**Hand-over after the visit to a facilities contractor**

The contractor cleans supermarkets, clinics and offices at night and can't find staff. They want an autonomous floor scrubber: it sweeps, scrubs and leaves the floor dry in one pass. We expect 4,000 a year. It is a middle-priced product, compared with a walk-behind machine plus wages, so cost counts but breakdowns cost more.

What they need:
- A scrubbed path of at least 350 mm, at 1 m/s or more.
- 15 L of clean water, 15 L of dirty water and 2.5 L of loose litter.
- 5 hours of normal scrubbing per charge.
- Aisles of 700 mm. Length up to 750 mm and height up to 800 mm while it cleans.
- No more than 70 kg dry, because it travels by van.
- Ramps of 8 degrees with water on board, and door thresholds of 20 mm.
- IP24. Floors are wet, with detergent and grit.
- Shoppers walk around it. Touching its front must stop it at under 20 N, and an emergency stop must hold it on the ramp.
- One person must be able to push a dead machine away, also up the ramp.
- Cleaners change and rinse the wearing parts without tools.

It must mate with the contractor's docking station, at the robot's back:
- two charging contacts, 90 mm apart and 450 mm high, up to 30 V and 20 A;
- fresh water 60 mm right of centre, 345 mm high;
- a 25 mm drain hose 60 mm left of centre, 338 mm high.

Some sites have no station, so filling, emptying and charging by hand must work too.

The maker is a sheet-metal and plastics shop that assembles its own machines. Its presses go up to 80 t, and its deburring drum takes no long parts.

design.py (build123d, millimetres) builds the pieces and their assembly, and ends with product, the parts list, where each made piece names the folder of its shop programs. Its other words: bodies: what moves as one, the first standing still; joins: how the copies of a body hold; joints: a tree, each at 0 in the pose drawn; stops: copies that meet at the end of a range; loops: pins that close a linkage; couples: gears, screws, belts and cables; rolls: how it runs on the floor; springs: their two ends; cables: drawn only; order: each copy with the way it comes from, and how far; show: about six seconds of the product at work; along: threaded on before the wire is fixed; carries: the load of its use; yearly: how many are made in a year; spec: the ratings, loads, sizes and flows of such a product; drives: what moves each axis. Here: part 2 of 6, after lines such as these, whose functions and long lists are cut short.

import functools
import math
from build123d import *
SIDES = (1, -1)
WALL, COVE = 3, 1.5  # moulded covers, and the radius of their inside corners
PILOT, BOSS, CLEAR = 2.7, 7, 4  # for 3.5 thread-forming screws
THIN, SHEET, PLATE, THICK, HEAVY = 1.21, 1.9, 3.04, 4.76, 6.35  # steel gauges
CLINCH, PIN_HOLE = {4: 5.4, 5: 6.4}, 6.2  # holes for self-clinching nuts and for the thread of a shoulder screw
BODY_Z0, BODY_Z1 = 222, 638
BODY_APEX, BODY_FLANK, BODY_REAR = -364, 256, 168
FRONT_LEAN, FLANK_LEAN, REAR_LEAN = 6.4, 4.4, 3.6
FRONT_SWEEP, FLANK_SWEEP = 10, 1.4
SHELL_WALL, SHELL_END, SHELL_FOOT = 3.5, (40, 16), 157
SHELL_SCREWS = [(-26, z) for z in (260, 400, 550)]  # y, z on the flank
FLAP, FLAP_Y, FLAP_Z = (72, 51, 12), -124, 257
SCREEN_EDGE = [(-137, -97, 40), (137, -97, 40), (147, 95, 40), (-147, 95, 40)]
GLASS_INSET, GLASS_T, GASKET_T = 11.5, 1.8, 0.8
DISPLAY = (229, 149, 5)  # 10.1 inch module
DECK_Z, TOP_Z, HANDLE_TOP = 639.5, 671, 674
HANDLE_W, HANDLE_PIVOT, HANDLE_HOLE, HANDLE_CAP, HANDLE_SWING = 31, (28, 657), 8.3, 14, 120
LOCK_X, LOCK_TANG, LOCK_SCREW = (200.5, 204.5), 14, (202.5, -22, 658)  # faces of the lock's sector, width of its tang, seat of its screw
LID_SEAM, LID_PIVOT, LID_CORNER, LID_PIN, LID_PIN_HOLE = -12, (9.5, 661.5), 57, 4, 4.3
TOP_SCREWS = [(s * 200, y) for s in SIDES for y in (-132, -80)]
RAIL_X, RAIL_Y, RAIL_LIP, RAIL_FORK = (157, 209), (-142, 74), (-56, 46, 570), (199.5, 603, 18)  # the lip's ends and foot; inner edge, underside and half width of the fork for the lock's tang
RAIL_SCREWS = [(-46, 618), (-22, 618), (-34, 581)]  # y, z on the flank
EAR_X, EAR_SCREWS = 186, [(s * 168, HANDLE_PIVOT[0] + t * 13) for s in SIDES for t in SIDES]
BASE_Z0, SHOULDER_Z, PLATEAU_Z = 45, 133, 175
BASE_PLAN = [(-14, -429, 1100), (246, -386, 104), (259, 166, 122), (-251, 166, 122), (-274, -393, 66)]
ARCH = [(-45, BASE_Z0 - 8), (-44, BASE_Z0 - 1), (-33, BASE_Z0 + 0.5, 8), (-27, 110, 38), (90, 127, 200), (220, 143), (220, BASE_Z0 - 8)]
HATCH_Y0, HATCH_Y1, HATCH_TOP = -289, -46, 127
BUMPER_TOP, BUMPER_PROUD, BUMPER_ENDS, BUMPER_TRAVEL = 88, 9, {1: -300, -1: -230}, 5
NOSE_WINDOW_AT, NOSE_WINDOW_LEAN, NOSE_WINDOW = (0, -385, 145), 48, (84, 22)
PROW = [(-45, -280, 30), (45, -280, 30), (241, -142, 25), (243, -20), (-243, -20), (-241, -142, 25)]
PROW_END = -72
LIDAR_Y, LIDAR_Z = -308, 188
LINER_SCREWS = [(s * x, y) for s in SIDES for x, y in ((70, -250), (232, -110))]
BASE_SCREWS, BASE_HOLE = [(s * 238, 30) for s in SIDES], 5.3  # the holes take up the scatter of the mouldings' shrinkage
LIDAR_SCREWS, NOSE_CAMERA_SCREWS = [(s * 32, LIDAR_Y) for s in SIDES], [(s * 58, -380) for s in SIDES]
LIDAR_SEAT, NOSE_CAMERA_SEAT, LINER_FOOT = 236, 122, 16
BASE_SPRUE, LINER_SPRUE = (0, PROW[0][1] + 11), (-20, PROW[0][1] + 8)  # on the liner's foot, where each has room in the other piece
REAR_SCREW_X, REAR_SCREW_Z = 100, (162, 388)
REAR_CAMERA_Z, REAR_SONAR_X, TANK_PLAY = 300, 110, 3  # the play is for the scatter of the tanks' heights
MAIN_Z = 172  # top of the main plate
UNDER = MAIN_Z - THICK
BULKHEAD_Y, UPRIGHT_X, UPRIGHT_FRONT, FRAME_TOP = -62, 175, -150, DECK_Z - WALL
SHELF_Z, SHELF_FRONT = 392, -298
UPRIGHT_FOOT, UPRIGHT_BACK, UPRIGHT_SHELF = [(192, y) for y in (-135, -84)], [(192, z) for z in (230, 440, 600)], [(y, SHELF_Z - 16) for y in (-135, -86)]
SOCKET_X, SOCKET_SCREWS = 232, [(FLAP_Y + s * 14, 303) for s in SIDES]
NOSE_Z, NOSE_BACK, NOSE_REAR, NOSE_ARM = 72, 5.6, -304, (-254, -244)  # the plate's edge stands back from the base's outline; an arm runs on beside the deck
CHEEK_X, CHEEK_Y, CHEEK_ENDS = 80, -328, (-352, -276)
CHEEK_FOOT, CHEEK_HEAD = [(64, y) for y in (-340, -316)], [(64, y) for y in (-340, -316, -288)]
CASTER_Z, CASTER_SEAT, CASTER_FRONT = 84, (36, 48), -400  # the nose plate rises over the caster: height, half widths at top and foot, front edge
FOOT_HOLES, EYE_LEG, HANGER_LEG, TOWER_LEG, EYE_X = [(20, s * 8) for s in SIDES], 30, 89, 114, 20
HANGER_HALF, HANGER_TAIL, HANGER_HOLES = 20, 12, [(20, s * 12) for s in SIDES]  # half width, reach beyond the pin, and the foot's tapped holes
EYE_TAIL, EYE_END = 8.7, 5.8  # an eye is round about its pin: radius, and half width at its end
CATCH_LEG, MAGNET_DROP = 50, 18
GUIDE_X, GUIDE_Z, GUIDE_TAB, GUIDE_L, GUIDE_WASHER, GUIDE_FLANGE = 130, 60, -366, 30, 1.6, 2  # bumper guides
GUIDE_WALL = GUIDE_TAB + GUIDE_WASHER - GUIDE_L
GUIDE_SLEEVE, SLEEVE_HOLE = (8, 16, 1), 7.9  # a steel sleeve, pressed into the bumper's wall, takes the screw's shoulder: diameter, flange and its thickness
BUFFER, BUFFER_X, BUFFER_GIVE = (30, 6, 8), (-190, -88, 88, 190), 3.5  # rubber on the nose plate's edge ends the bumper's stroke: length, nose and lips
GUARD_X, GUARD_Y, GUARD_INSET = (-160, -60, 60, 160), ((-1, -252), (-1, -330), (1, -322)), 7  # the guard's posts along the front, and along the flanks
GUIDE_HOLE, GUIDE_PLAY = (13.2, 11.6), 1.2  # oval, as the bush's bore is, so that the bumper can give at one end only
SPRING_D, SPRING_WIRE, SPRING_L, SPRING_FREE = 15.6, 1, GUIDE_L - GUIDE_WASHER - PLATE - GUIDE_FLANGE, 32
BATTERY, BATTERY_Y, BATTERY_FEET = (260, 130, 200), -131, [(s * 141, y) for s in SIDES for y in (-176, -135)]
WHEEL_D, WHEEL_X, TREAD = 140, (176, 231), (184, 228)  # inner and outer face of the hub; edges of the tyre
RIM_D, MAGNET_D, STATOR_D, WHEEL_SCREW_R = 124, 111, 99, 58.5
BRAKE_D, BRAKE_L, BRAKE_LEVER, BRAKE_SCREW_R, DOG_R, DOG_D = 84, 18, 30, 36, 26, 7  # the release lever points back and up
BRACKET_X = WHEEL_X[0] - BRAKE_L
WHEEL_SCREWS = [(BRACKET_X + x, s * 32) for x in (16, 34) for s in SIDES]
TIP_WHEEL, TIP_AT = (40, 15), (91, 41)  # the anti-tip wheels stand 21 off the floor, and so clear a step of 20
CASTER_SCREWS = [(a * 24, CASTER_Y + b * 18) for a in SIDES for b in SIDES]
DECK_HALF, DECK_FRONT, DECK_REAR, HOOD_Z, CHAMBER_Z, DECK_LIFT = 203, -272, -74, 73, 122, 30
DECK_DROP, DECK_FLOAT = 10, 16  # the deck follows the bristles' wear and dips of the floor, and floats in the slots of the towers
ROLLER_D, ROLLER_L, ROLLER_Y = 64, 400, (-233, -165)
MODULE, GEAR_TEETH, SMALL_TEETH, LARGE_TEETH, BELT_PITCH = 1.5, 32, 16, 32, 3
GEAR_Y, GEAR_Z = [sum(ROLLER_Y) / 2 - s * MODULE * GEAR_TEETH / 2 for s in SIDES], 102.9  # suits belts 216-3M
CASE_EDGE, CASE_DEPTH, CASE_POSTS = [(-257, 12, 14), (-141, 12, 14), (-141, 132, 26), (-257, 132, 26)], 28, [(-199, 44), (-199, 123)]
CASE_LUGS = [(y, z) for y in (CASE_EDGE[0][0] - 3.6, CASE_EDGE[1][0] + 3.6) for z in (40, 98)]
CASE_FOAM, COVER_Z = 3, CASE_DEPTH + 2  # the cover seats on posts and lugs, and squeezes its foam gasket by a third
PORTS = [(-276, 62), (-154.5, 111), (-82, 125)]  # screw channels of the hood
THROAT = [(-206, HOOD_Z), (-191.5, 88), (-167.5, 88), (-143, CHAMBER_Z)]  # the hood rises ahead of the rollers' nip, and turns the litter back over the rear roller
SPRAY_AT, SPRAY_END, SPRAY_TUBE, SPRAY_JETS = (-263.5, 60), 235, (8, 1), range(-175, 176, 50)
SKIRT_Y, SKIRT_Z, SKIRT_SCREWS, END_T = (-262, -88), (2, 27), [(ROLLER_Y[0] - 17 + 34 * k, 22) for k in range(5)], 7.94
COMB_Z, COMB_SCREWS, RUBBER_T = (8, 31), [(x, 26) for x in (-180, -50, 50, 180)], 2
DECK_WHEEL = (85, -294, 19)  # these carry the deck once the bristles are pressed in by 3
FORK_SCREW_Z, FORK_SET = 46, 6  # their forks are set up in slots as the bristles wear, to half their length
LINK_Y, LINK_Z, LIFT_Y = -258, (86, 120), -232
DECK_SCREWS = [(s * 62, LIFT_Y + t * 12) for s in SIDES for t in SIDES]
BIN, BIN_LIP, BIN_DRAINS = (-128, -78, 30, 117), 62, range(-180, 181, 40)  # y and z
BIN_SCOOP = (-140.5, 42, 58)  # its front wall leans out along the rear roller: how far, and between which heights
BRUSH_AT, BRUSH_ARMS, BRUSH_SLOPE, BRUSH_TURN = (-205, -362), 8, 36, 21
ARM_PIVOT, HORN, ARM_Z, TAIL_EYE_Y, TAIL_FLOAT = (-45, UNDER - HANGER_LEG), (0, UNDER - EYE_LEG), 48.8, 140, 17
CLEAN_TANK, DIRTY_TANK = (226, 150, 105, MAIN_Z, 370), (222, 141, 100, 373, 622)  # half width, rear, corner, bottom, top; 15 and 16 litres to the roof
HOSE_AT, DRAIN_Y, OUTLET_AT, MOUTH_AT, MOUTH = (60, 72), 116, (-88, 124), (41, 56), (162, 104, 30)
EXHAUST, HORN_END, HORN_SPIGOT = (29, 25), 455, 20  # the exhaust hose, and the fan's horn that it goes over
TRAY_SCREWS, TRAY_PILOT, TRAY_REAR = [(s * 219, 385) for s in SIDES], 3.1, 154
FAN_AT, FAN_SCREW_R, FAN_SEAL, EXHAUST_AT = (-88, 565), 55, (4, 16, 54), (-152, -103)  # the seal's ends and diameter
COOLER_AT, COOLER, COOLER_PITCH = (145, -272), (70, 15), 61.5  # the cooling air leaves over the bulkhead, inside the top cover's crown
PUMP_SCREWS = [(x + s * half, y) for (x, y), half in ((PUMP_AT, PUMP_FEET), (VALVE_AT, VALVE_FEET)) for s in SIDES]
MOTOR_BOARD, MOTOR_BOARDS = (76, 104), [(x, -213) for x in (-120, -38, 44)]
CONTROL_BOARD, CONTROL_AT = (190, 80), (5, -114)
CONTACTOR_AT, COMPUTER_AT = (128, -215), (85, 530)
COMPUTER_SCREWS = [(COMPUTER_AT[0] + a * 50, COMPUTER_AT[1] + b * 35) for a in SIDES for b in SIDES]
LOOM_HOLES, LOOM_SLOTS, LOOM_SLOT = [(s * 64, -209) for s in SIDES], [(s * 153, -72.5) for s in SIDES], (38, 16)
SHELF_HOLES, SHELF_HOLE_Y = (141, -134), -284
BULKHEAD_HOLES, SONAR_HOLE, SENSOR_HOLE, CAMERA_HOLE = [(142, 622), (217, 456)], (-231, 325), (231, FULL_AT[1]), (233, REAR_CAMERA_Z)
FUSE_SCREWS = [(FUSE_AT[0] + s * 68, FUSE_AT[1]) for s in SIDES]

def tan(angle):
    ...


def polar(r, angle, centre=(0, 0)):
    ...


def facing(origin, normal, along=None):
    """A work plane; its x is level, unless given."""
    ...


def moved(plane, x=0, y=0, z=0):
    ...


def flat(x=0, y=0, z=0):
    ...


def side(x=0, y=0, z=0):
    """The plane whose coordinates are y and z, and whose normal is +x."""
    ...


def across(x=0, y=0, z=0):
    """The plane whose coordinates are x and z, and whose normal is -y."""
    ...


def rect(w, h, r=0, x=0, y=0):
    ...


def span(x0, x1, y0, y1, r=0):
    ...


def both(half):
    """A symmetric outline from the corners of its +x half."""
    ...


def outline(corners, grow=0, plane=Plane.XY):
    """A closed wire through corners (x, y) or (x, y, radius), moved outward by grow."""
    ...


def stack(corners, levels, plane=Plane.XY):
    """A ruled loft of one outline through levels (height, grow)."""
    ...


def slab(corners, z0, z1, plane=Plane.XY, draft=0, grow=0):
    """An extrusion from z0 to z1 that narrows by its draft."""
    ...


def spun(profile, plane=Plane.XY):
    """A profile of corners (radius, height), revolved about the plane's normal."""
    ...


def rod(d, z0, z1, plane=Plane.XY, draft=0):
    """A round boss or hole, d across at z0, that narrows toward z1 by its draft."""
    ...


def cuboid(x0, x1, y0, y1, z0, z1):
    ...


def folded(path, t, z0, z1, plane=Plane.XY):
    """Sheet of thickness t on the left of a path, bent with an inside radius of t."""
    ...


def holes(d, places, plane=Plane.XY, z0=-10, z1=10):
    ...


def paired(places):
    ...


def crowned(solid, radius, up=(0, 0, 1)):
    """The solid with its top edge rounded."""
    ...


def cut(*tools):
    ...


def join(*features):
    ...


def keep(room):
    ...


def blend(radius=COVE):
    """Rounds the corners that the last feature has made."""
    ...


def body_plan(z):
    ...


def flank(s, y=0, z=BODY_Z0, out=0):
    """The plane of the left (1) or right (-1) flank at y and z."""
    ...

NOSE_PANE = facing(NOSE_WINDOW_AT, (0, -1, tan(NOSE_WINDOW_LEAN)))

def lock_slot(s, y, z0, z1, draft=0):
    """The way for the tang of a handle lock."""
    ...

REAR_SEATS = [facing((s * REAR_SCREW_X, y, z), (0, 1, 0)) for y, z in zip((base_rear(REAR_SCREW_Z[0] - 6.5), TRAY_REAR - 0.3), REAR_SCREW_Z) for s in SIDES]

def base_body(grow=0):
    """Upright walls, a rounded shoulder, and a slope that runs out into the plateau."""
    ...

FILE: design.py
def base_cover_blank():
    pane = rect(*NOSE_WINDOW, NOSE_WINDOW[1] / 2)
    funnel = lambda z, low, high: Solid.make_loft([outline(pane, low, NOSE_PANE.offset(z)), outline(pane, high, moved(NOSE_PANE, 0, 3.5, 14))], ruled=True)
    with BuildPart() as hollow:
        join(crowned(base_body(-SHELL_WALL), COVE))
        cut(funnel(-2.5, 3, 15.5))
        blend()
    with BuildPart() as cover:
        join(base_body())
        cut(hollow.part)
        cut(crowned(funnel(0, 1.2, 11.5), COVE, -NOSE_PANE.z_dir), slab(rect(70, 10, 5), 130, 160, flat(0, NOSE_PANE.origin.Y + 1), -1), slab(ARCH, -300, 300, side()))
        for s in SIDES:
            end = BUMPER_ENDS[s] - 8
            cut(slab([(-450, BASE_Z0 - 5), (-450, BUMPER_TOP + 1.2), (end, BUMPER_TOP + 1.2, 4), (end + 3, BASE_Z0 - 5)], 0, s * 300, side()))
        # opening for the frame and tanks, room for the liner's sprue, screw holes, gap for the exhaust air, camera bosses and rear lugs
        cut(slab(both([*PROW[1:3], (CLEAN_TANK[0] + 2 + LINER_FOOT, CLEAN_TANK[1] + 2 + LINER_FOOT, CLEAN_TANK[2] + 2 + LINER_FOOT)]), MAIN_Z - 1, PLATEAU_Z + 1, draft=2, grow=0.14 - LINER_FOOT))
        cut(rod(8, MAIN_Z - 1, PLATEAU_Z + 1, flat(*LINER_SPRUE), 2))
        cut(*holes(BASE_HOLE, LINER_SCREWS + BASE_SCREWS, flat(z=PLATEAU_Z), -4, 1), slab(rect(2 * REAR_SCREW_X - 14, 80, 0, 0, BODY_REAR), PLATEAU_Z + 1, SHOULDER_Z - 5, draft=-3.5, grow=-1.5))
        join(*(rod(BOSS, NOSE_CAMERA_SEAT, PLATEAU_Z, flat(*at), -0.6) & base_body(-1.5) for at in NOSE_CAMERA_SCREWS))
        cut(*(rod(PILOT, NOSE_CAMERA_SEAT, NOSE_CAMERA_SEAT + 29, flat(*at), 0.5) for at in NOSE_CAMERA_SCREWS))
        for plane in REAR_SEATS[:2]:
            x, y, z = plane.origin
            join(slab(span(x - 3, x + 3, y - 11, y - 2.4), z - 5, MAIN_Z + 1, draft=-1))
    return cover.part


def hatch_opening():
    return slab([(HATCH_Y0 - 1, BASE_Z0 - 5), (HATCH_Y0, HATCH_TOP, 8), (HATCH_Y1, HATCH_TOP, 8), (HATCH_Y1 + 1, BASE_Z0 - 5)], 230, 330, side())


def rear_pilots(seats):
    return [rod(PILOT, 1, -12, plane) for plane in seats]


def make_base_cover():
    with BuildPart() as cover:
        join(base_cover_blank())
        cut(hatch_opening(), *rear_pilots(REAR_SEATS[:2]))
    return cover.part


CEILING = BODY_Z0 + 4
COOLER_SCREWS = [(a * COOLER_PITCH / 2, b * COOLER_PITCH / 2) for a in SIDES for b in SIDES]


def make_slot_liner():
    ceiling, grille, r = CEILING, flat(*COOLER_AT), COOLER[0] / 2 - 2
    with BuildPart() as liner:
        join(slab(body_plan(ceiling), ceiling - WALL, ceiling, draft=-2, grow=-SHELL_WALL - 0.5))
        join(slab(PROW, PLATEAU_Z, ceiling - 1, draft=-1.5))
        blend()
        cut(crowned(slab(PROW, PLATEAU_Z + WALL, ceiling + 2, draft=-1.5, grow=-WALL), COVE, (0, 0, -1)), slab(PROW, PLATEAU_Z - 1, PLATEAU_Z + 5, draft=-2, grow=-LINER_FOOT))
        # a notch in the foot clears the scar of the base cover's sprue
        cut(slab(oval(12, 14), PLATEAU_Z - 1, PLATEAU_Z + 5, flat(BASE_SPRUE[0], BASE_SPRUE[1] + 2), -4))
        cut(slab(span(-300, 300, PROW_END, 300), PLATEAU_Z - 2, ceiling + 4, draft=-3.5), rod(47, ceiling - 4, ceiling + 1, flat(0, LIDAR_Y), -1), *holes(BASE_HOLE, LINER_SCREWS, flat(z=PLATEAU_Z), -1, 4))
        join(*(rod(BOSS, LIDAR_SEAT, ceiling - 1, flat(*at), -1) for at in LIDAR_SCREWS))
        cut(*(rod(PILOT, LIDAR_SEAT, ceiling, flat(*at), 0.5) for at in LIDAR_SCREWS))
        # inlet of the cooling air
        cut(*(slab(rect(4, 2 * round(math.sqrt(r**2 - x**2)), 1.8, x), ceiling - 4, ceiling + 1, grille, -2) for x in range(-28, 29, 7)), *holes(4.5, COOLER_SCREWS, grille, ceiling - 4, ceiling + 1))
    return liner.part


GUIDES = [facing((s * GUIDE_X, GUIDE_WALL, GUIDE_Z), (0, 1, 0)) for s in SIDES]
SLEEVES = [plane.offset(-GUIDE_SLEEVE[2]) for plane in GUIDES]
BUSH_NOSE = BUMPER_TRAVEL + BUFFER_GIVE + 1


def bumper_blank():
    skin = stack(BASE_PLAN, [(BASE_Z0, BUMPER_PROUD - 1.5), (BASE_Z0 + 7, BUMPER_PROUD + 1), (BUMPER_TOP - 10, BUMPER_PROUD + 0.4), (BUMPER_TOP, 3.7)])
    room = stack(BASE_PLAN, [(BASE_Z0 - 1, BUMPER_PROUD - 3), (BUMPER_TOP - 11, BUMPER_PROUD - 3.6), (BUMPER_TOP - WALL, 2)])
    with BuildPart() as bumper:
        join(skin)
        cut(room, slab(BASE_PLAN, BUMPER_TOP - 5, BUMPER_TOP + 1, draft=2, grow=-5))
        for s in SIDES:
            end = BUMPER_ENDS[s]
            cut(slab([(end - 14, BASE_Z0 - 2), (end + 1, BASE_Z0 - 1, 12), (end - 1.5, BUMPER_TOP + 1, 12), (end - 14, BUMPER_TOP + 2), (end - 14, 120), (250, 120), (250, 20), (end - 14, 20)], 0, s * 320, side()))
            cut(slab(BASE_PLAN, BUMPER_TOP - 6, BUMPER_TOP + 2, draft=1, grow=2.4) & slab(span(0, s * 320, end - 15, end + 5), BUMPER_TOP - 7, BUMPER_TOP + 3, draft=1))
            # a pocket that traps the guide's nut, and the flag for the sensor
            x, back = s * GUIDE_X, GUIDE_WALL - GUIDE_SLEEVE[2]
            pocket = slab(span(x - 8.5, x + 8.5, -430, back), BUMPER_TOP, GUIDE_Z - 9, draft=0.5, grow=0.25).cut(slab(span(x - 5.3, x + 5.3, -435, back - WALL + 0.15), GUIDE_Z - 10, BUMPER_TOP - WALL, draft=0.5))
            join(pocket & stack(BASE_PLAN, [(BASE_Z0, BUMPER_PROUD - 1.5), (BUMPER_TOP - 10.5, BUMPER_PROUD - 1.5), (BUMPER_TOP, 1)]), slab(span(x - 3, x + 3, back - 1, GUIDE_WALL + 12), BUMPER_TOP, BUMPER_TOP - 2, draft=1))
    return bumper.part


def make_bumper():
    with BuildPart() as bumper:
        join(bumper_blank())
        cut(*(rod(SLEEVE_HOLE, 1, -WALL - 1, plane) for plane in SLEEVES))
    return bumper.part


def oval(width, height):
    return rect(width, height, min(width, height) / 2)


def make_guide_bush():
    """The spring seats on its flange, and its oval spigot keeps the oval bore level; the buffers stop the bumper short of its nose."""
    seat, back = SPRING_L + GUIDE_FLANGE, SPRING_L + GUIDE_FLANGE + PLATE - 0.2
    with BuildPart() as bush:
        join(spun([(0, BUSH_NOSE), (6.3, BUSH_NOSE), (6.5, SPRING_L), (8.9, SPRING_L), (9, seat), (0, seat)]), slab(oval(*GUIDE_HOLE), seat, back, draft=0.7, grow=-0.08))
        cut(slab(oval(8.2 + GUIDE_PLAY, 8.2), BUSH_NOSE, back, draft=-0.6))
    return bush.part


def base_flank(y, z):
    """The upright plane that touches the base's left wall at its shoulder."""
    (x0, y0, _), (x1, y1, _) = BASE_PLAN[1:3]
    slope = (x1 - x0) / (y1 - y0)
    return facing((x0 + (y - y0) * slope, y, z), (1, -slope, 0))


HATCH = base_flank((HATCH_Y0 + HATCH_Y1) / 2, UNDER - CATCH_LEG)
CATCH_PLACES, CATCH_DEPTH, BIN_STOP = (105, -92), 7.5, (38, 78)  # the post's length and height


def make_brush_hatch():
    """Hangs on two tapered pegs, and tips off its two magnets when its lower edge is pulled; its post keeps the litter bin in."""
    low, high, half = BASE_Z0 - HATCH.origin.Z, HATCH_TOP - 0.7 - HATCH.origin.Z, (HATCH_Y1 - HATCH_Y0) / 2 - 0.7
    skin = Plane((0, 0, (SHOULDER_Z - HATCH.origin.Z) * tan(1)), (1, 0, 0), (0, tan(1), 1))
    with BuildPart() as hatch:
        join(slab([(-half - 0.9, low, 2), (half + 0.9, low, 2), (half, high, 7.3), (-half, high, 7.3)], -WALL, 0, skin, 3))
        for x in CATCH_PLACES:
            peg, cup = flat(x), flat(x, -MAGNET_DROP)
            join(rod(10, -1, -CATCH_DEPTH, peg, 1), rod(7.9, -CATCH_DEPTH, -CATCH_DEPTH - 4, peg, 15), rod(12, -1, -CATCH_DEPTH, cup, 1))
            cut(rod(3.6, -CATCH_DEPTH - 4, -2, peg, 1), rod(8.05, -CATCH_DEPTH, -CATCH_DEPTH + 3, cup), rod(6, -CATCH_DEPTH + 3, -2.5, cup, 1))
        post = flat(sum(BIN[:2]) / 2 - HATCH.origin.Y, BIN_STOP[1] - HATCH.origin.Z)
        join(slab(rect(180, 2, 0, 0, low + 6), -0.5, -7, draft=1), rod(17, -1, -BIN_STOP[0], post, 0.6))
        cut(rod(13, -BIN_STOP[0], -2.2, post, 0.6))
    return hatch.part


def make_bumper_spring():
    with BuildPart() as spring:
        join(spun(span(SPRING_D / 2 - SPRING_WIRE, SPRING_D / 2, 0, SPRING_L)))
    return spring.part


def make_screen_gasket():
    """Foam, sticky on both sides."""
    with BuildPart() as gasket:
        join(slab(SCREEN_EDGE, 0, GASKET_T, grow=-GLASS_INSET))
        cut(slab(rect(DISPLAY[0] + 2, DISPLAY[1] + 2, 2), -1, 2))
    return gasket.part


def make_screen_glass():
    with BuildPart() as glass:
        join(slab(SCREEN_EDGE, -GLASS_T, 0, grow=-GLASS_INSET))
    return glass.part


def make_turret_window():
    with BuildPart() as pane:
        join(rod(53.5, 0, 1))
    return pane.part


# ---------------------------------------------------------------- Frame
# Holes of 3, 4 and 5 in plate are tapped; where the sheet is thinner than the screw, a clinch nut carries the thread.

TOWERS = [facing((s * EYE_X, LIFT_Y, MAIN_Z), (0, 0, 1), (s, 0, 0)) for s in SIDES]
DECK_EYES = [facing((s * EYE_X, LIFT_Y, HOOD_Z + PLATE), (0, 0, 1), (s, 0, 0)) for s in SIDES]
TAIL_EYES = [facing((s * EYE_X, TAIL_EYE_Y, UNDER), (0, 0, -1), (s, 0, 0)) for s in SIDES]
HANGERS = [facing((s * (EYE_X + PLATE + 0.4), ARM_PIVOT[0], UNDER), (0, 0, -1), (s, 0, 0)) for s in SIDES]
CATCHES = [facing(moved(HATCH, x, CATCH_LEG, -CATCH_DEPTH).origin, (0, 0, -1), -HATCH.z_dir) for x in CATCH_PLACES]
NOSE_PLAN = [(x, y + NOSE_BACK, r) for x, y, r in BASE_PLAN]
SENSOR_SCREWS = [(s * GUIDE_X + t * 9, GUIDE_TAB + 12) for s in SIDES for t in SIDES]
BRUSH_SCREWS = [polar(14, a, BRUSH_AT) for a in (45, 135, 225, 315)]
FAN_SCREWS = [polar(FAN_SCREW_R, a, FAN_AT) for a in (90, 210, 330)]
BRAKE_HOLES = [polar(BRAKE_SCREW_R, a) for a in (60, 180, 300)]
BRAKE_SCREWS = [tuple(Vector(hole).rotate(Axis.Z, BRAKE_LEVER))[:2] for hole in BRAKE_HOLES]
SWITCH_SCREWS = [(CONTACTOR_AT[0], CONTACTOR_AT[1] + s * 29) for s in SIDES] + FUSE_SCREWS


def feet(brackets, pattern=FOOT_HOLES):
    return [tuple(plane.from_local_coords(hole))[:2] for plane in brackets for hole in pattern]


def board_holes(size, at=(0, 0)):
    return [(at[0] + a * (size[0] / 2 - 5), at[1] + b * (size[1] / 2 - 5)) for a in SIDES for b in SIDES]


def nose_edge(start, way, inset=0):
    """The upright plane whose normal points out of the nose plate's edge, where a line from start meets it."""
    wall = slab(NOSE_PLAN, -1, 1, grow=-inset)
    at, out = max(wall.find_intersection_points(Axis(start, way)), key=lambda hit: hit[0].dot(Vector(way)))
    return facing((at.X, at.Y, NOSE_Z), out)


BUFFERS = [nose_edge((x, 0), (0, -1, 0)) for x in BUFFER_X]
GUARD_LINES = [*(((x, 0), (0, -1, 0)) for x in GUARD_X), *(((0, y), (s, 0, 0)) for s, y in GUARD_Y)]
GUARD_SCREWS = [tuple(nose_edge(*line, GUARD_INSET).origin)[:2] for line in GUARD_LINES]
GUARD_Z = BASE_Z0 - 1 - PLATE
SUNK_SCREWS = paired(WHEEL_SCREWS + CHEEK_HEAD) + feet(TAIL_EYES) + feet(HANGERS, HANGER_HOLES) + feet(CATCHES)
BOARD_POSTS = [hole for at in MOTOR_BOARDS for hole in board_holes(MOTOR_BOARD, at)] + board_holes(CONTROL_BOARD, CONTROL_AT)


def make_main_plate():
    with BuildPart() as plate:
        join(slab(both([(0, -366, 880), (238, -323, 86), (248, 157, 115)]), UNDER, MAIN_Z))
        top = flat(z=MAIN_Z)
        cut(*(spun([(0, 0), (5.6, 0), (2.75, -2.85), (2.75, -6), (0, -6)], moved(top, *at)) for at in SUNK_SCREWS))
        cut(*holes(4, LINER_SCREWS + BASE_SCREWS, top), *holes(5, paired(UPRIGHT_FOOT) + BATTERY_FEET + PUMP_SCREWS, top), *holes(5.5, feet(TOWERS), top))
        cut(*holes(38, [HOSE_AT], top), *holes(EXHAUST[0] + 2, [EXHAUST_AT], top), *holes(34, [OUTLET_AT], top), *holes(22, LOOM_HOLES, top), *(slab(oval(*LOOM_SLOT), -6, 1, moved(top, *at)) for at in LOOM_SLOTS))
        # windows that lighten the tail
        cut(*(slab(span(*window, 10), -6, 1, top) for window in ((-45, 25, -15, 105), (100, 185, 58, 110), (-185, -125, 58, 110))))
        cut(slab(rect(41, 46, 6), -6, 1, moved(top, 0, LIFT_Y)), *(slab(rect(12, 20, 4), -6, 1, moved(top, s * REAR_SCREW_X, 160)) for s in SIDES))
    return plate.part


@functools.cache
def make_left_wheel_bracket():
    """Carries hub motor and brake, and on its rear arm the anti-tip wheel."""
    axle, (y, z), hub = WHEEL_D / 2, TIP_AT, side(BRACKET_X, 0, WHEEL_D / 2)
    web = [(-48, UNDER), (-48, axle - 31, 14), (20, axle - 31, 30), (y + 14, z - 14, 13), (y + 14, z + 10, 13), (48, axle + 22, 20), (48, UNDER)]
    with BuildPart() as bracket:
        join(folded([(BRACKET_X + 44, UNDER), (BRACKET_X - HEAVY, UNDER), (BRACKET_X - HEAVY, 20)], HEAVY, -y - 20, 50, across()))
        keep(slab(web, 100, 250, side()))
        cut(rod(12.3, -8, 1, hub) & cuboid(0, 300, -AXLE_FLATS / 2 - 0.1, AXLE_FLATS / 2 + 0.1, 0, 200), *holes(4.5, BRAKE_SCREWS, moved(hub, z=-3)))
        cut(*holes(5, WHEEL_SCREWS, flat(z=UNDER)), *holes(8, [TIP_AT], side(BRACKET_X)))
    return bracket.part


def make_right_wheel_bracket():
    with BuildPart() as bracket:
        join(make_left_wheel_bracket().mirror(Plane.YZ))
    return bracket.part


def pivot_bracket(leg, slot=0, tail=10, end=10, corner=8):
    """An angle with a pin hole, leg above its foot, or a slot that runs on from there."""
    top = leg + slot + tail
    with BuildPart() as bracket:
        join(folded([(0, top), (0, 0), (30, 0)], PLATE, -16, 16, across()))
        keep(slab(both([(17, -1), (17, 14), (end, top, corner)]), -1, 31, side()))
        cut(slab(span(-4.1, 4.1, leg - 4.1, leg + slot + 4.1, 4.1), -1, 5, side()) if slot else rod(8.2, -1, 5, side(z=leg)), *holes(CLINCH[5], FOOT_HOLES, z0=-1, z1=4))
    return bracket.part


def make_eye_bracket():
    """Its round end clears the hose elbow of the lifted squeegee."""
    return pivot_bracket(EYE_LEG, tail=EYE_TAIL, end=EYE_END, corner=EYE_TAIL)


def make_hanger():
    """Carries the squeegee's arm, and bears the twist of a squeegee that snags at one end, until that pulls out from under its knobs."""
    top = HANGER_LEG + HANGER_TAIL
    with BuildPart() as hanger:
        join(folded([(0, top), (0, 0), (30, 0)], THICK, -HANGER_HALF, HANGER_HALF, across()))
        keep(slab(both([(HANGER_HALF + 1, -1), (HANGER_HALF + 1, 14), (HANGER_TAIL, top, 10)]), -1, 31, side()))
        cut(rod(8.2, -1, 6, side(z=HANGER_LEG)), *holes(5, HANGER_HOLES))
    return hanger.part


def make_hatch_catch():
    """Ends above the deck's end plate, which is drawn out beneath it."""
    return pivot_bracket(CATCH_LEG, tail=MAGNET_DROP + 8)


def make_lift_tower():
    return pivot_bracket(TOWER_LEG, DECK_FLOAT)


@functools.cache
def make_left_nose_cheek():
    """Its head reaches back, to carry a knock on the bumper into the main plate."""
    foot, (front, back) = NOSE_Z + PLATE, CHEEK_ENDS
    with BuildPart() as cheek:
        join(folded([(CHEEK_X - 28, foot), (CHEEK_X, foot), (CHEEK_X, UNDER), (CHEEK_X - 28, UNDER)], THICK, -front, -back, across()))
        keep(slab([(front - 1, foot - 1), (NOSE_REAR, foot - 1), (NOSE_REAR, 112, 20), (back + 1, 152), (back + 1, MAIN_Z), (front - 1, MAIN_Z)], 0, 100, side()))
        cut(*holes(5, CHEEK_FOOT, flat(z=foot)), *holes(5, CHEEK_HEAD, flat(z=UNDER)), *holes(PIN_HOLE, [(CHEEK_Y, z + DECK_LIFT / 2) for z in LINK_Z], side(CHEEK_X)))
    return cheek.part


def make_right_nose_cheek():
    with BuildPart() as cheek:
        join(make_left_nose_cheek().mirror(Plane.YZ))
    return cheek.part


def make_nose_plate():
    """Its edge follows the bumper and takes a knock in its own plane; the tabs only guide."""
    (crown, foot), (arm_x, arm_y), z0, z1 = CASTER_SEAT, NOSE_ARM, NOSE_Z - 1, CASTER_Z + 5
    with BuildPart() as plate:
        join(folded([(-300, NOSE_Z), (-foot, NOSE_Z), (-crown, CASTER_Z), (crown, CASTER_Z), (foot, NOSE_Z), (300, NOSE_Z)], PLATE, 200, 440, across()))
        keep(slab(NOSE_PLAN, z0, z1))
        keep(slab([(-300, -450), (300, -450), (300, BUMPER_ENDS[1] - 15), (200, NOSE_REAR), (arm_x, NOSE_REAR, 16), (arm_x, arm_y, 4), (-300, arm_y)], z0, z1))
        cut(slab(span(-foot - 4, foot + 4, -450, CASTER_FRONT, 2), z0, z1))
        for s in SIDES:
            cut(slab(span(s * GUIDE_X - 19.5, s * GUIDE_X + 19.5, -450, GUIDE_TAB + 7, 1.5), z0, z1))
            join(folded([(GUIDE_TAB + 12, NOSE_Z + PLATE), (GUIDE_TAB - PLATE, NOSE_Z + PLATE), (GUIDE_TAB - PLATE, GUIDE_Z - 12)], PLATE, -16, 16, side(s * GUIDE_X)))
        top = flat(z=NOSE_Z)
        cut(*holes(5.5, paired(CHEEK_FOOT), top), *holes(5.5, CASTER_SCREWS, flat(z=CASTER_Z)), *holes(3, SENSOR_SCREWS, top), *holes(3.4, BRUSH_SCREWS, top), *holes(13, [BRUSH_AT], top))
        cut(*holes(CLINCH[4], GUARD_SCREWS, top), *(slab(oval(*GUIDE_HOLE), SPRING_L, GUIDE_L, plane) for plane in GUIDES))
    return plate.part


def make_bumper_guard():
    """The pale lip under the bumper, on posts from end to end; it stays behind the bumper's face when that is pushed in."""
    z0, z1 = GUARD_Z, GUARD_Z + PLATE
    with BuildPart() as guard:
        join(slab(BASE_PLAN, z0, z1, grow=BUMPER_PROUD - BUMPER_TRAVEL - BUFFER_GIVE))
        cut(slab(NOSE_PLAN, z0 - 1, z1 + 1, grow=-2 * GUARD_INSET), *(cuboid(min(0, s * 320), max(0, s * 320), BUMPER_ENDS[s] - 10, 300, 0, 60) for s in SIDES))
        cut(*holes(4.5, GUARD_SCREWS, flat(z=z0)))
    return guard.part


def make_bulkhead():
    """Parts the wet rear from the dry front, up to the top cover; its flanges lean with the flanks, and carry the rails."""
    face, low, high = BULKHEAD_Y - SHEET, PLATEAU_Z + 8, FRAME_TOP - PLATE - 3.5
    corner = lambda z: flank(1, face, z).origin.X - SHELL_WALL
    under_rail = [(RAIL_X[0] - 2, high + 3), (RAIL_X[0] - 2, FRAME_TOP - 1)]
    with BuildPart() as wall:
        join(slab(both([(CLEAN_TANK[0] - 2, MAIN_Z), (CLEAN_TANK[0] - 2, low - 4), (corner(low) - 7, low - 4), (corner(high) - 7, high + 3), *under_rail]), -SHEET, 0, across(0, face)))
        line = Plane((corner(low), face, low), (1, 0, tan(FLANK_LEAN)), (-tan(FLANK_LEAN), 0, 1))
        flange = folded([(-20, 0), (0, 0), (54 * tan(FLANK_SWEEP) * line.z_dir.Z, 54)], SHEET, 0, high - low, line)
        join(flange, flange.mirror(Plane.YZ))
        for s in SIDES:
            cut(*(rod(CLINCH[4], 0, -8, flank(s, *at)) for at in SHELL_SCREWS), *(rod(5.2, 0, -8, flank(s, *at)) for at in RAIL_SCREWS))
        web = across(0, face)
        cut(*holes(CLINCH[4], paired(UPRIGHT_BACK), web), *holes(4.5, FAN_SCREWS + COMPUTER_SCREWS, web), *holes(60, [FAN_AT], web), *holes(16, BULKHEAD_HOLES, web), *holes(6.5, [SONAR_HOLE, SENSOR_HOLE, CAMERA_HOLE], web))
        cut(*(slab(oval(4.5, 4.5 + 2 * TANK_PLAY), -5, 5, moved(web, *at)) for at in TRAY_SCREWS))
    return wall.part

@functools.cache
def make_left_upright():
    back, x = BULKHEAD_Y - SHEET, UPRIGHT_X
    with BuildPart() as upright:
        join(folded([(x + 32, FRAME_TOP - PLATE), (x, FRAME_TOP - PLATE), (x, MAIN_Z), (x + 27, MAIN_Z)], SHEET, -UPRIGHT_FRONT, 7 - back, across()))
        join(folded([(x + 27, back), (x, back), (x, back - 20)], SHEET, MAIN_Z + 25, FRAME_TOP - 20))
        cut(*holes(5.5, UPRIGHT_FOOT, flat(z=MAIN_Z)), *holes(CLINCH[4], TOP_SCREWS[:2], flat(z=FRAME_TOP)), *holes(4.5, UPRIGHT_BACK, across(0, back)))
        cut(*holes(4.5, UPRIGHT_SHELF, side(x)), *holes(CLINCH[4], SOCKET_SCREWS, side(x)), *(slab(span(-132, -82, z0, z1, 10), -1, 3, side(x)) for z0, z1 in ((215, 285), (405, 470), (497, 567))))
    return upright.part


def make_right_upright():
    with BuildPart() as upright:
        join(make_left_upright().mirror(Plane.YZ))
    return upright.part


LIP_FACE = -SHELL_WALL - SHEET  # below the flank


@functools.cache
def make_left_top_rail():
    """Carries the handle. Its lip is screwed flat to the bulkhead's flange; a slot in its top and a fork below hold the lock's tang."""
    (x0, x1), (y0, y1), (front, back, low), (fork_x, fork_z, half), y = RAIL_X, RAIL_Y, RAIL_LIP, RAIL_FORK, HANDLE_PIVOT[0]
    face = flank(1, 0, FRAME_TOP, LIP_FACE)
    corner = face.origin - face.y_dir * ((face.origin.Z - FRAME_TOP) / face.y_dir.Z)
    section = facing((corner.X, corner.Y, 0), -face.x_dir)
    lip = lambda z: ((FRAME_TOP - z) * math.hypot(face.y_dir.X, face.y_dir.Y) / face.y_dir.Z, z)
    waist = fork_z + 3 * PLATE
    with BuildPart() as rail:
        join(folded([lip(low), lip(FRAME_TOP), (-80, FRAME_TOP)], PLATE, -y1 - 10, 10 - y0, section))
        keep(slab([(y0, FRAME_TOP + 1), (y0, low - 1), (-10, low - 1), (-4, waist, 6), (y1, waist), (y1, FRAME_TOP + 1)], 0, 300, side()))
        join(folded([(-30, fork_z), lip(fork_z), lip(waist + 2)], PLATE, -y - half, half - y, section) & cuboid(fork_x, 300, -100, 100, low, FRAME_TOP))
        keep(slab([(x0, y0, 6), (x1, y0, 6), (x1, front), (300, front), (300, back - 0.5), (x1 - 4, back - 0.5), (x1 - 4, y1, 10), (x0, y1, 6)], low - 1, FRAME_TOP + 1))
        top = flat(z=FRAME_TOP)
        cut(*holes(4.5, TOP_SCREWS[:2], top), *holes(CLINCH[5], EAR_SCREWS[:2], top), *(rod(CLINCH[5], 0, -12, flank(1, *at)) for at in RAIL_SCREWS))
        cut(lock_slot(1, y, FRAME_TOP - 4, FRAME_TOP + 1), slab(span(fork_x - 2, LOCK_X[1] + 1, y - LOCK_TANG / 2, y + LOCK_TANG / 2), fork_z - 1, fork_z + 4, grow=0.15))
    return rail.part


def make_right_top_rail():
    with BuildPart() as rail:
        join(make_left_top_rail().mirror(Plane.YZ))
    return rail.part


def make_shelf():
    x, top = UPRIGHT_X, flat(z=SHELF_Z)
    with BuildPart() as shelf:
        join(folded([(x, SHELF_Z - 26), (x, SHELF_Z), (-x, SHELF_Z), (-x, SHELF_Z - 26)], SHEET, -SHELF_FRONT, 6 - BULKHEAD_Y, across()))
        cut(*holes(CLINCH[4], UPRIGHT_SHELF, side(), -200, 200), *holes(4.2, BOARD_POSTS, top), *holes(CLINCH[4], SWITCH_SCREWS, top), *holes(EXHAUST[0] + 2, [EXHAUST_AT], top), *holes(16, [(x, SHELF_HOLE_Y) for x in SHELF_HOLES], top))
        cut(*(slab(span(*window, 6), -5, 5, top) for window in ((112, 163, -172, -73), (-130, -98, -152, -82), (-66, -21, -292, -263))))
    return shelf.part


def make_socket_bracket():
    x, z = UPRIGHT_X + SHEET, FLAP_Z + 28
    with BuildPart() as bracket:
        join(folded([(x, z + 28), (x, z), (SOCKET_X - SHEET, z), (SOCKET_X - SHEET, FLAP_Z - 18)], SHEET, -22, 22, across()))
        cut(*holes(4.5, [(y - FLAP_Y, z) for y, z in SOCKET_SCREWS], side(x)), rod(19.3, -5, 5, side(SOCKET_X, 0, FLAP_Z)))
    return bracket.part


def make_pivot_ear():
    """Carries the pins of handle and lid."""
    y, reach, edge = HANDLE_PIVOT[0], HANDLE_PIVOT[0] - LID_PIVOT[0], 5
    half, top = reach + edge, LID_PIVOT[1] + edge
    with BuildPart() as ear:
        join(folded([(EAR_X - 29, DECK_Z), (EAR_X, DECK_Z), (EAR_X, top)], THICK, -half, half, across()))
        keep(slab(span(-half, half, DECK_Z - 20, top, edge), 100, 200, side()))
        cut(rod(PIN_HOLE, -6, 1, side(EAR_X, 0, HANDLE_PIVOT[1])), *holes(LID_PIN - 0.03, [(s * reach, LID_PIVOT[1]) for s in SIDES], side(EAR_X)), *holes(5.5, [(x, at - y) for x, at in EAR_SCREWS[:2]], flat(z=DECK_Z)))
    return ear.part


# ---------------------------------------------------------------- Hub motors
# Heights run along the axle from the hub's inner face.

WHEELS = [facing((s * WHEEL_X[0], 0, WHEEL_D / 2), (s, 0, 0)) for s in SIDES]
RIM = (TREAD[0] - WHEEL_X[0], TREAD[1] - WHEEL_X[0] - 1.5)
HUB_BEARINGS, STACK = (9, 42), (19, 41)
WHEEL_SCREW_PLACES = [polar(WHEEL_SCREW_R, a) for a in range(30, 360, 60)]
AXLE = [(0, -41.5), (5, -41.5), (6, -40.5), (6, 0.5 - BRAKE_L), (7, 0.5 - BRAKE_L), (7.5, 1 - BRAKE_L), (7.5, 18), (9, 18), (9.5, 18.5), (9.5, 41.5), (9, 42), (7.5, 42), (7.5, 50.5), (7, 51), (0, 51)]
AXLE_BORE, LEAD_HOLE = (6.6, 22.5), (7, 17, 40)  # the lead's way: diameters and heights, and the slant of its outlet, which points away from the bearing
LEAD_SPOT = (9.5, 9)  # the spot face that the outlet's drill starts on: diameter, and height along the outlet
LEAD_WAY = facing((0, 0, LEAD_HOLE[1]), Vector(0, 0, 1).rotate(Axis.Y, LEAD_HOLE[2]))
AXLE_FLATS, AXLE_THREAD, BEARING_D, SEAL_D, WHEEL_THREAD, CAST_STOCK = 10, -22, 31.98, 28, 8, 0.5
BRAKE_DOGS, BRAKE_DISC = [polar(DOG_R, a) for a in (0, 120, 240)], (1, 4.5)
DOG_SETBACK = 1  # the dogs end inside the disc, clear of the armature when the brake is on and its linings are worn
BRAKES = [facing(wheel.origin, wheel.z_dir, (0, *polar(1, BRAKE_LEVER))) for wheel in WHEELS]


def make_axle():
    """Bearing seats for 6002; M12 with two flats against the motor's torque."""
    (d, end), tip, neck = AXLE_BORE, AXLE[0][1], AXLE[3][1]
    with BuildPart() as axle:
        join(spun(AXLE))
        cut(spun([(0, tip), (d / 2, tip), (d / 2, end), (0, end + d / 2 * tan(31))]), rod(LEAD_HOLE[0], 0, 22, LEAD_WAY), rod(*LEAD_SPOT, 25, LEAD_WAY))
        cut(*(cuboid(s * AXLE_FLATS / 2, s * AXLE_FLATS, -8, 8, tip, neck) for s in SIDES))
    return axle.part


def wheel_shell_blank(stock):
    """Die-cast, with three dogs for the brake's disc; bearing seat, magnet seat and face get stock."""
    (z0, z1), seat, r = RIM, HUB_BEARINGS[0], RIM_D / 2
    lean = 0.6 if stock else 0
    with BuildPart() as shell:
        join(spun([(SEAL_D / 2 - stock - lean / 2, 4), (17.5, 4), (19, z0, 1), (r - 0.8, z0, 1.5), (r, z1 + stock), (MAGNET_D / 2 - stock, z1 + stock), (MAGNET_D / 2 - stock - lean, STACK[0]), (MAGNET_D / 2 - 2, STACK[0]), (MAGNET_D / 2 - 2.5, z0 + 3.5, 1.5), (20.5, z0 + 3.5, 1.5), (20, seat + 9), (BEARING_D / 2 - stock, seat + 9), (BEARING_D / 2 - stock - lean / 2, seat), (SEAL_D / 2 - stock, seat)]))
        join(*(slab(span(19.8, MAGNET_D / 2 - 2.1, -1.3, 1.3), z0 + 3, z0 + 6, Plane.XY.rotated((0, 0, a)), 3) for a in range(0, 360, 60)))
        join(*(rod(DOG_D, z0 + 0.5, BRAKE_DISC[0] + DOG_SETBACK, flat(*at), 1) for at in BRAKE_DOGS))
    return shell.part


def make_wheel_shell():
    with BuildPart() as shell:
        join(wheel_shell_blank(0))
        cut(*(spun([(0, 0), (1.5, 0), (1.5, -WHEEL_THREAD), (1.25, -WHEEL_THREAD), (1.25, -WHEEL_THREAD - 1), (0, -WHEEL_THREAD - 1.75)], flat(*at, RIM[1])) for at in WHEEL_SCREW_PLACES))
    return shell.part


def wheel_cover_blank(stock):
    z, face, seat, r = RIM[1], WHEEL_X[1] - WHEEL_X[0], HUB_BEARINGS[1], RIM_D / 2 + 2
    lean = 0.3 if stock else 0
    with BuildPart() as cover:
        join(spun([(0, face), (14, face), (14.3, face - 0.6), (15.3, face - 0.6), (15.6, face), (r - 1, face - 1, 1.5), (r, z), (MAGNET_D / 2 - 0.1, z), (MAGNET_D / 2 - 0.2, z - 2.5), (MAGNET_D / 2 - 3, z - 2.5), (MAGNET_D / 2 - 3.3, z + 0.6), (20.3, z + 1, 1), (19.8, seat), (BEARING_D / 2 - stock, seat), (BEARING_D / 2 - stock - lean, seat + 9), (13, seat + 9), (12.8, seat + 10), (0, seat + 10)]))
        cut(*(spun([(0, face), (3.2, face), (3.1, z + 1.6), (1.7, z + 1.6), (1.7, z - 1), (0, z - 1)], flat(*at)) for at in WHEEL_SCREW_PLACES))
    return cover.part


def make_wheel_cover():
    return wheel_cover_blank(0)


def make_tyre():
    (z0, z1), r = RIM, WHEEL_D / 2
    with BuildPart() as tyre:
        join(spun([(RIM_D / 2 - 0.78, z0), (r - 2, z0), (r, z0 + 2), (r, z1 - 2), (r - 2, z1), (RIM_D / 2 + 0.03, z1)]))
    return tyre.part


def make_stator():
    """24 wound teeth on a carrier, with the sensor board; its hub is notched for the lead."""
    z0, z1 = STACK
    with BuildPart() as stator:
        with BuildSketch(Plane.XY.offset(z0 + 4)):
            Circle(STATOR_D / 2)
            with PolarLocations(42, 24):
                Rectangle(16, 2.5, mode=Mode.SUBTRACT)
        extrude(amount=z1 - z0 - 4)
        join(spun([(33, z0, 2), (46, z0, 2), (46, z1 + 4, 2), (33, z1 + 4, 2)]))
        cut(rod(18.94, 0, 60), spun([(14, z0), (28, z0), (28, z1 - 4), (14, z1 - 4)]), slab(oval(10, 28), 0, 16, side(z=z1 - 18)))
    return stator.part


def make_magnet_ring():
    with BuildPart() as ring:
        with BuildSketch(Plane.XY.offset(STACK[0])):
            Circle(MAGNET_D / 2 - 0.03)
            Circle(STATOR_D / 2 + 0.6, mode=Mode.SUBTRACT)
            with PolarLocations(STATOR_D / 2 + 1, 28):
                Rectangle(4, 0.8, mode=Mode.SUBTRACT)
        extrude(amount=STACK[1] - STACK[0] + 2)
    return ring.part


# ---------------------------------------------------------------- Brush deck

CASE = facing((-DECK_HALF, 0, 0), (-1, 0, 0))  # its x is -y
ROLLERS = [moved(CASE, -y, ROLLER_D / 2) for y in ROLLER_Y]
ROLLER_ENDS = [(y, ROLLER_D / 2) for y in ROLLER_Y]
GEARS = [facing((-DECK_HALF, y, GEAR_Z), (-1, 0, 0), (0, *polar(1, a))) for y, a in zip(GEAR_Y, (0, 180 / GEAR_TEETH))]
SHAFTS = [*ROLLERS, GEARS[1]]
MOTOR_SCREWS = [polar(19, a, (GEAR_Y[0], GEAR_Z)) for a in (45, 135, 225, 315)]
DECK_WHEEL_SCREWS = [(s * DECK_WHEEL[0] + t * 17, FORK_SCREW_Z) for s in SIDES for t in SIDES]
CASE_BEARINGS, CASE_SEAL, HUB, BELT_Z = (-14, -1), (-21.5, -17.5), (6, 24.5), (16, 22)  # heights from the case's inner face
GATE_ROOM = 0.5  # between the small pulley's end and its washer, for the scar of the sprue
FLANGE_Z, CROSS_Z, CROSS_PIN, FLAT_AT = 23, 9, (3, 20), 3.3  # the belts' outer flanges, the pins that drive the pulleys, the flat of the side brush's shaft
SHAFT = [(0, -33), (5, -33), (6, -32), (6, CASE_BEARINGS[0] - 3), (5, CASE_BEARINGS[0]), (4, CASE_BEARINGS[0]), (4, HUB[1] + 0.1), (3, HUB[1] + 0.1), (3, HUB[1] + 0.9), (4, HUB[1] + 0.9), (4, COVER_Z - 1), (3.5, COVER_Z - 0.5), (0, COVER_Z - 0.5)]
DOG_Z, HOOD_LIP, END_FLANGE = -27, 5.5, 1.5


def in_case(places):
    return [(-y, z, *r) for y, z, *r in places]


def hood_section(port=3.3):
    """The extruded section in y and z."""
    (y0, z0), (y1, z1), (y2, z2) = PORTS
    nose = [(DECK_FRONT, z0 - 4, 1), (y0 - 4, z0 - 4, 3.9), (y0 - 4, z0 + 3, 3), (DECK_FRONT + 0.5, HOOD_Z, 4)]
    rise, brow, heel, top = THROAT
    knee = [(*rise, 2), (*brow, 8), (*heel, 6), (y1 - 4, z1 - 10.5, 1), (y1 - 4, z1 + 4, 3.9), (y1 + 6.5, z1 + 4, 1), (*top, 6)]
    ceiling = [(y + 1.4, z - WALL, r) for (y, z), r in zip(THROAT[::-1], (3, 9, 5, 5))]
    crest = [(y2 - 4, CHAMBER_Z, 1), (y2 - 4, z2 + 4, 3.9), (y2 + 3, z2 + 4, 3), (DECK_REAR, CHAMBER_Z - 1, 4)]
    gutter = [(sum(BIN[:2]) / 2 + y, BIN[2] - z) for y, z in ((-7, 0), (-5, 0.7), (5, 0.7), (7, 0))]
    with BuildSketch() as section:
        add(Face(outline([(DECK_FRONT, 21), *nose, *knee, *crest, (DECK_REAR, BIN[2] - WALL, 4), (BIN[0] - 3, BIN[2] - WALL), (BIN[0] - 3, BIN[2] + 4), (BIN[0] - 0.5, BIN[2] + 4), (BIN[0] - 0.5, BIN[2]), *gutter, (DECK_REAR - WALL, BIN[2], 1), (DECK_REAR - WALL, CHAMBER_Z - WALL, 1), *ceiling, (DECK_FRONT + WALL, HOOD_Z - WALL, 3), (DECK_FRONT + WALL, 53), (DECK_FRONT + HOOD_LIP, 49), (DECK_FRONT + HOOD_LIP, 21)][::-1])))
        with Locations(*PORTS):
            Circle(port / 2, mode=Mode.SUBTRACT)
        # channel for the spray bar, open below its jets
        y, z = SPRAY_AT
        add(Face(outline([(DECK_FRONT + 1, z - 5), (y + 6, z - 5, 2), (y + 6, z + 6, 4), (DECK_FRONT + 1, z + 6)])))
        with Locations(SPRAY_AT):
            Circle(SPRAY_TUBE[0] / 2 + 0.2, mode=Mode.SUBTRACT)
            Rectangle(5, 6, align=(Align.CENTER, Align.MAX), mode=Mode.SUBTRACT)
    return section.sketch


HOOD_TOP_HOLES, HOOD_FRONT_HOLES, PORT_THREAD = DECK_SCREWS + feet(DECK_EYES), COMB_SCREWS + DECK_WHEEL_SCREWS, 12


def make_deck_hood():
    with BuildPart() as hood:
        extrude(Plane.YZ * hood_section(), amount=DECK_HALF, both=True)
        cut(*holes(5.5, HOOD_TOP_HOLES, flat(z=HOOD_Z), -4, 1), *holes(4, HOOD_FRONT_HOLES, across(0, DECK_FRONT), -HOOD_LIP - 1, 1))
        cut(*(hole for s in SIDES for hole in holes(4, PORTS, side(), s * DECK_HALF, s * (DECK_HALF - PORT_THREAD))))
    return hood.part


def make_deck_bracket():
    top = LINK_Z[1] + 10
    with BuildPart() as bracket:
        join(folded([(-CHEEK_X, top), (-CHEEK_X, HOOD_Z), (CHEEK_X, HOOD_Z), (CHEEK_X, top)], PLATE, 268, 208, across()))
        keep(slab([(-269, HOOD_Z - 1), (-207, HOOD_Z - 1), (-207, HOOD_Z + 18, 6), (-248, top, 8), (-269, top, 8)], -100, 100, side()))
        cut(*holes(CLINCH[5], DECK_SCREWS, flat(z=HOOD_Z)), *holes(5.5, feet(DECK_EYES), flat(z=HOOD_Z)), *holes(PIN_HOLE, [(LINK_Y, z) for z in LINK_Z], side(), -100, 100))
    return bracket.part


LINK_L = math.hypot(LINK_Y - CHEEK_Y, DECK_LIFT / 2)
BUSH_FLANGE, SHOULDER = 2.7, 6  # a flange of 1 and a thrust washer are drawn as one


def make_deck_link():
    with BuildPart() as link:
        with BuildSketch():
            with Locations((LINK_L / 2, 0)):
                SlotCenterToCenter(LINK_L, 19)
            with Locations((0, 0), (LINK_L, 0)):
                Circle(5, mode=Mode.SUBTRACT)
        extrude(amount=PLATE)
    return link.part


CASE_SEATS, CASE_SEAT_D, BEARING_W = in_case([*ROLLER_ENDS, (GEAR_Y[1], GEAR_Z)]), 21.96, 7


def belt_case_blank(stock):
    """Closes the hood's right end, and carries motor, bearings (608) and lip seals, whose seats get stock."""
    edge, back, mouth = in_case(CASE_EDGE), 4, CASE_SEAL[0] - 0.5
    with BuildPart() as case:
        join(slab(in_case([(-283, 18, 6), (DECK_REAR, 18, 6), (DECK_REAR, 132, 6), (-256, 132, 26), (-283, 70, 10)]), 0, back, draft=2, grow=0.6), slab(edge, 0, CASE_DEPTH, draft=0.8, grow=0.4))
        cut(slab(edge, CASE_DEPTH, back, draft=0.8, grow=-2.2))
        for at in CASE_SEATS:
            join(spun([(0, mouth), (13.7, mouth), (14, 0), (13.8, HUB[0]), (0, HUB[0])], flat(*at)))
        (low, high), seat = CASE_BEARINGS, CASE_SEAT_D / 2 - stock
        cut(*(spun([(0, mouth), (seat + stock / 2, mouth), (seat, low + BEARING_W), (9.5, low + BEARING_W), (9.6, high), (seat, high), (seat, HUB[0]), (0, HUB[0])], flat(*at)) for at in CASE_SEATS))
        join(*(rod(BOSS, COVER_Z, back - 1, flat(*at), -0.6) for at in in_case(CASE_POSTS)))
        for at in in_case(CASE_LUGS):
            lug = facing((*at, 0), (0, 0, 1), (math.copysign(1, at[0] + CASE_POSTS[0][0]), 0, 0))
            join(slab([(-4.5, -3.6), (3.6, -3.6, 3.6), (3.6, 3.6, 3.6), (-4.5, 3.6)], CASE_DEPTH, back - 1, lug, -0.6), rod(6, COVER_Z, CASE_DEPTH - 1, lug, -1))
        cut(*(rod(PILOT + 0.4, COVER_Z, 1.5, flat(*at), 0.6) for at in in_case(CASE_POSTS + CASE_LUGS)))
        cut(*(rod(d, -1, back + 0.5, flat(*at), -1) for d, places in ((4.4, PORTS + MOTOR_SCREWS), (25.1, [(GEAR_Y[0], GEAR_Z)]), (10.9, [SPRAY_AT])) for at in in_case(places)))
    return case.part


def make_belt_case():
    return belt_case_blank(0)


def make_case_cover():
    with BuildPart() as cover:
        join(slab(in_case([CASE_EDGE[0], (SKIRT_Y[1], CASE_EDGE[0][1], 6), (SKIRT_Y[1], 32, 6), (CASE_EDGE[1][0], 32, 6), *CASE_EDGE[2:]]), 0, SHEET))
        join(*(slab(rect(14, 11, 4, *at), 0, SHEET) for at in in_case(CASE_LUGS)))
        cut(*holes(4.2, in_case(CASE_POSTS + CASE_LUGS)), *holes(4, in_case(SKIRT_SCREWS)))
    return cover.part


def make_case_gasket():
    """Closed-cell foam, sticky on the cover's side."""
    with BuildPart() as gasket:
        join(slab(in_case(CASE_EDGE), 0, CASE_FOAM, grow=0.4))
        cut(slab(in_case(CASE_EDGE), -1, CASE_FOAM + 1, grow=-5))
    return gasket.part


def make_end_plate():
    """Comes off by two thumb screws, to change the rollers."""
    (y0, y1, z0, z1), (lip, low, high) = BIN, BIN_SCOOP
    notch = [(y0 - 1, z0 - 2, 3), (y0 - 1, low - 1, 6), (lip - 2, high - 0.5, 6), (lip - 2, CHAMBER_Z, 2)]
    with BuildPart() as plate:
        join(slab([(-283, 16, 4), (DECK_REAR - 8, 16, 4), (DECK_REAR - 8, z0 - 2, 3), *notch, (-162, CHAMBER_Z, 8), (-172, 91, 6), (-193, 91, 10), (-207, HOOD_Z + 3, 10), (-286, HOOD_Z + 3, 8)], 0, END_T))
        cut(*holes(22.03, ROLLER_ENDS), *holes(4.5, PORTS[:2]), *holes(4, SKIRT_SCREWS), *holes(8.3, [SPRAY_AT]))
    return plate.part


def cross_hole():
    """The pin slides in it, and is kept in by the pulley's slot."""
    return rod(CROSS_PIN[0] + 0.02, -7, 7, side(z=CROSS_Z))


def make_roller_shaft():
    """Seats for 608 and lip seal, with a cone of 18 degrees that leads the lip on, a groove for the clip, and holes for the pins that drive pulley and roller."""
    with BuildPart() as shaft:
        join(spun(SHAFT))
        cut(rod(CROSS_PIN[0] - 0.02, -7, 7, side(z=DOG_Z)), cross_hole())
    return shaft.part


def pulley_hub(top):
    """A round hub, and a bar across it for the pin's slot."""
    d, length = CROSS_PIN
    return rod(12, HUB[0], top, draft=-0.6).fuse(slab(rect(length + 4, d + 3.6, 2), HUB[0] + 1, top, draft=-0.6))


def pulley_bore(slot_top):
    """For a shaft of 8 with a cross pin; it widens toward both ends."""
    (d, length), (z0, z1) = CROSS_PIN, HUB
    bore = spun([(0, z0), (4.15, z0), (4.07, z0 + 6), (4.07, z1 - 6), (4.15, z1), (0, z1)])
    return bore.fuse(slab(rect(length + 0.3, d + 0.06), CROSS_Z, z0 - 1, draft=-0.6), slab(rect(length + 0.3, d + 0.06), CROSS_Z, slot_top, draft=0.6))


def pitch_d(teeth):
    return teeth * BELT_PITCH / math.pi


def belt_wheel(teeth):
    """The section of an HTD 3M pulley."""
    r = pitch_d(teeth) / 2 - 0.38
    with BuildSketch() as section:
        Circle(r)
        with PolarLocations(r + 0.7, teeth):
            SlotCenterToCenter(2, 1.8, mode=Mode.SUBTRACT)
    return section.sketch
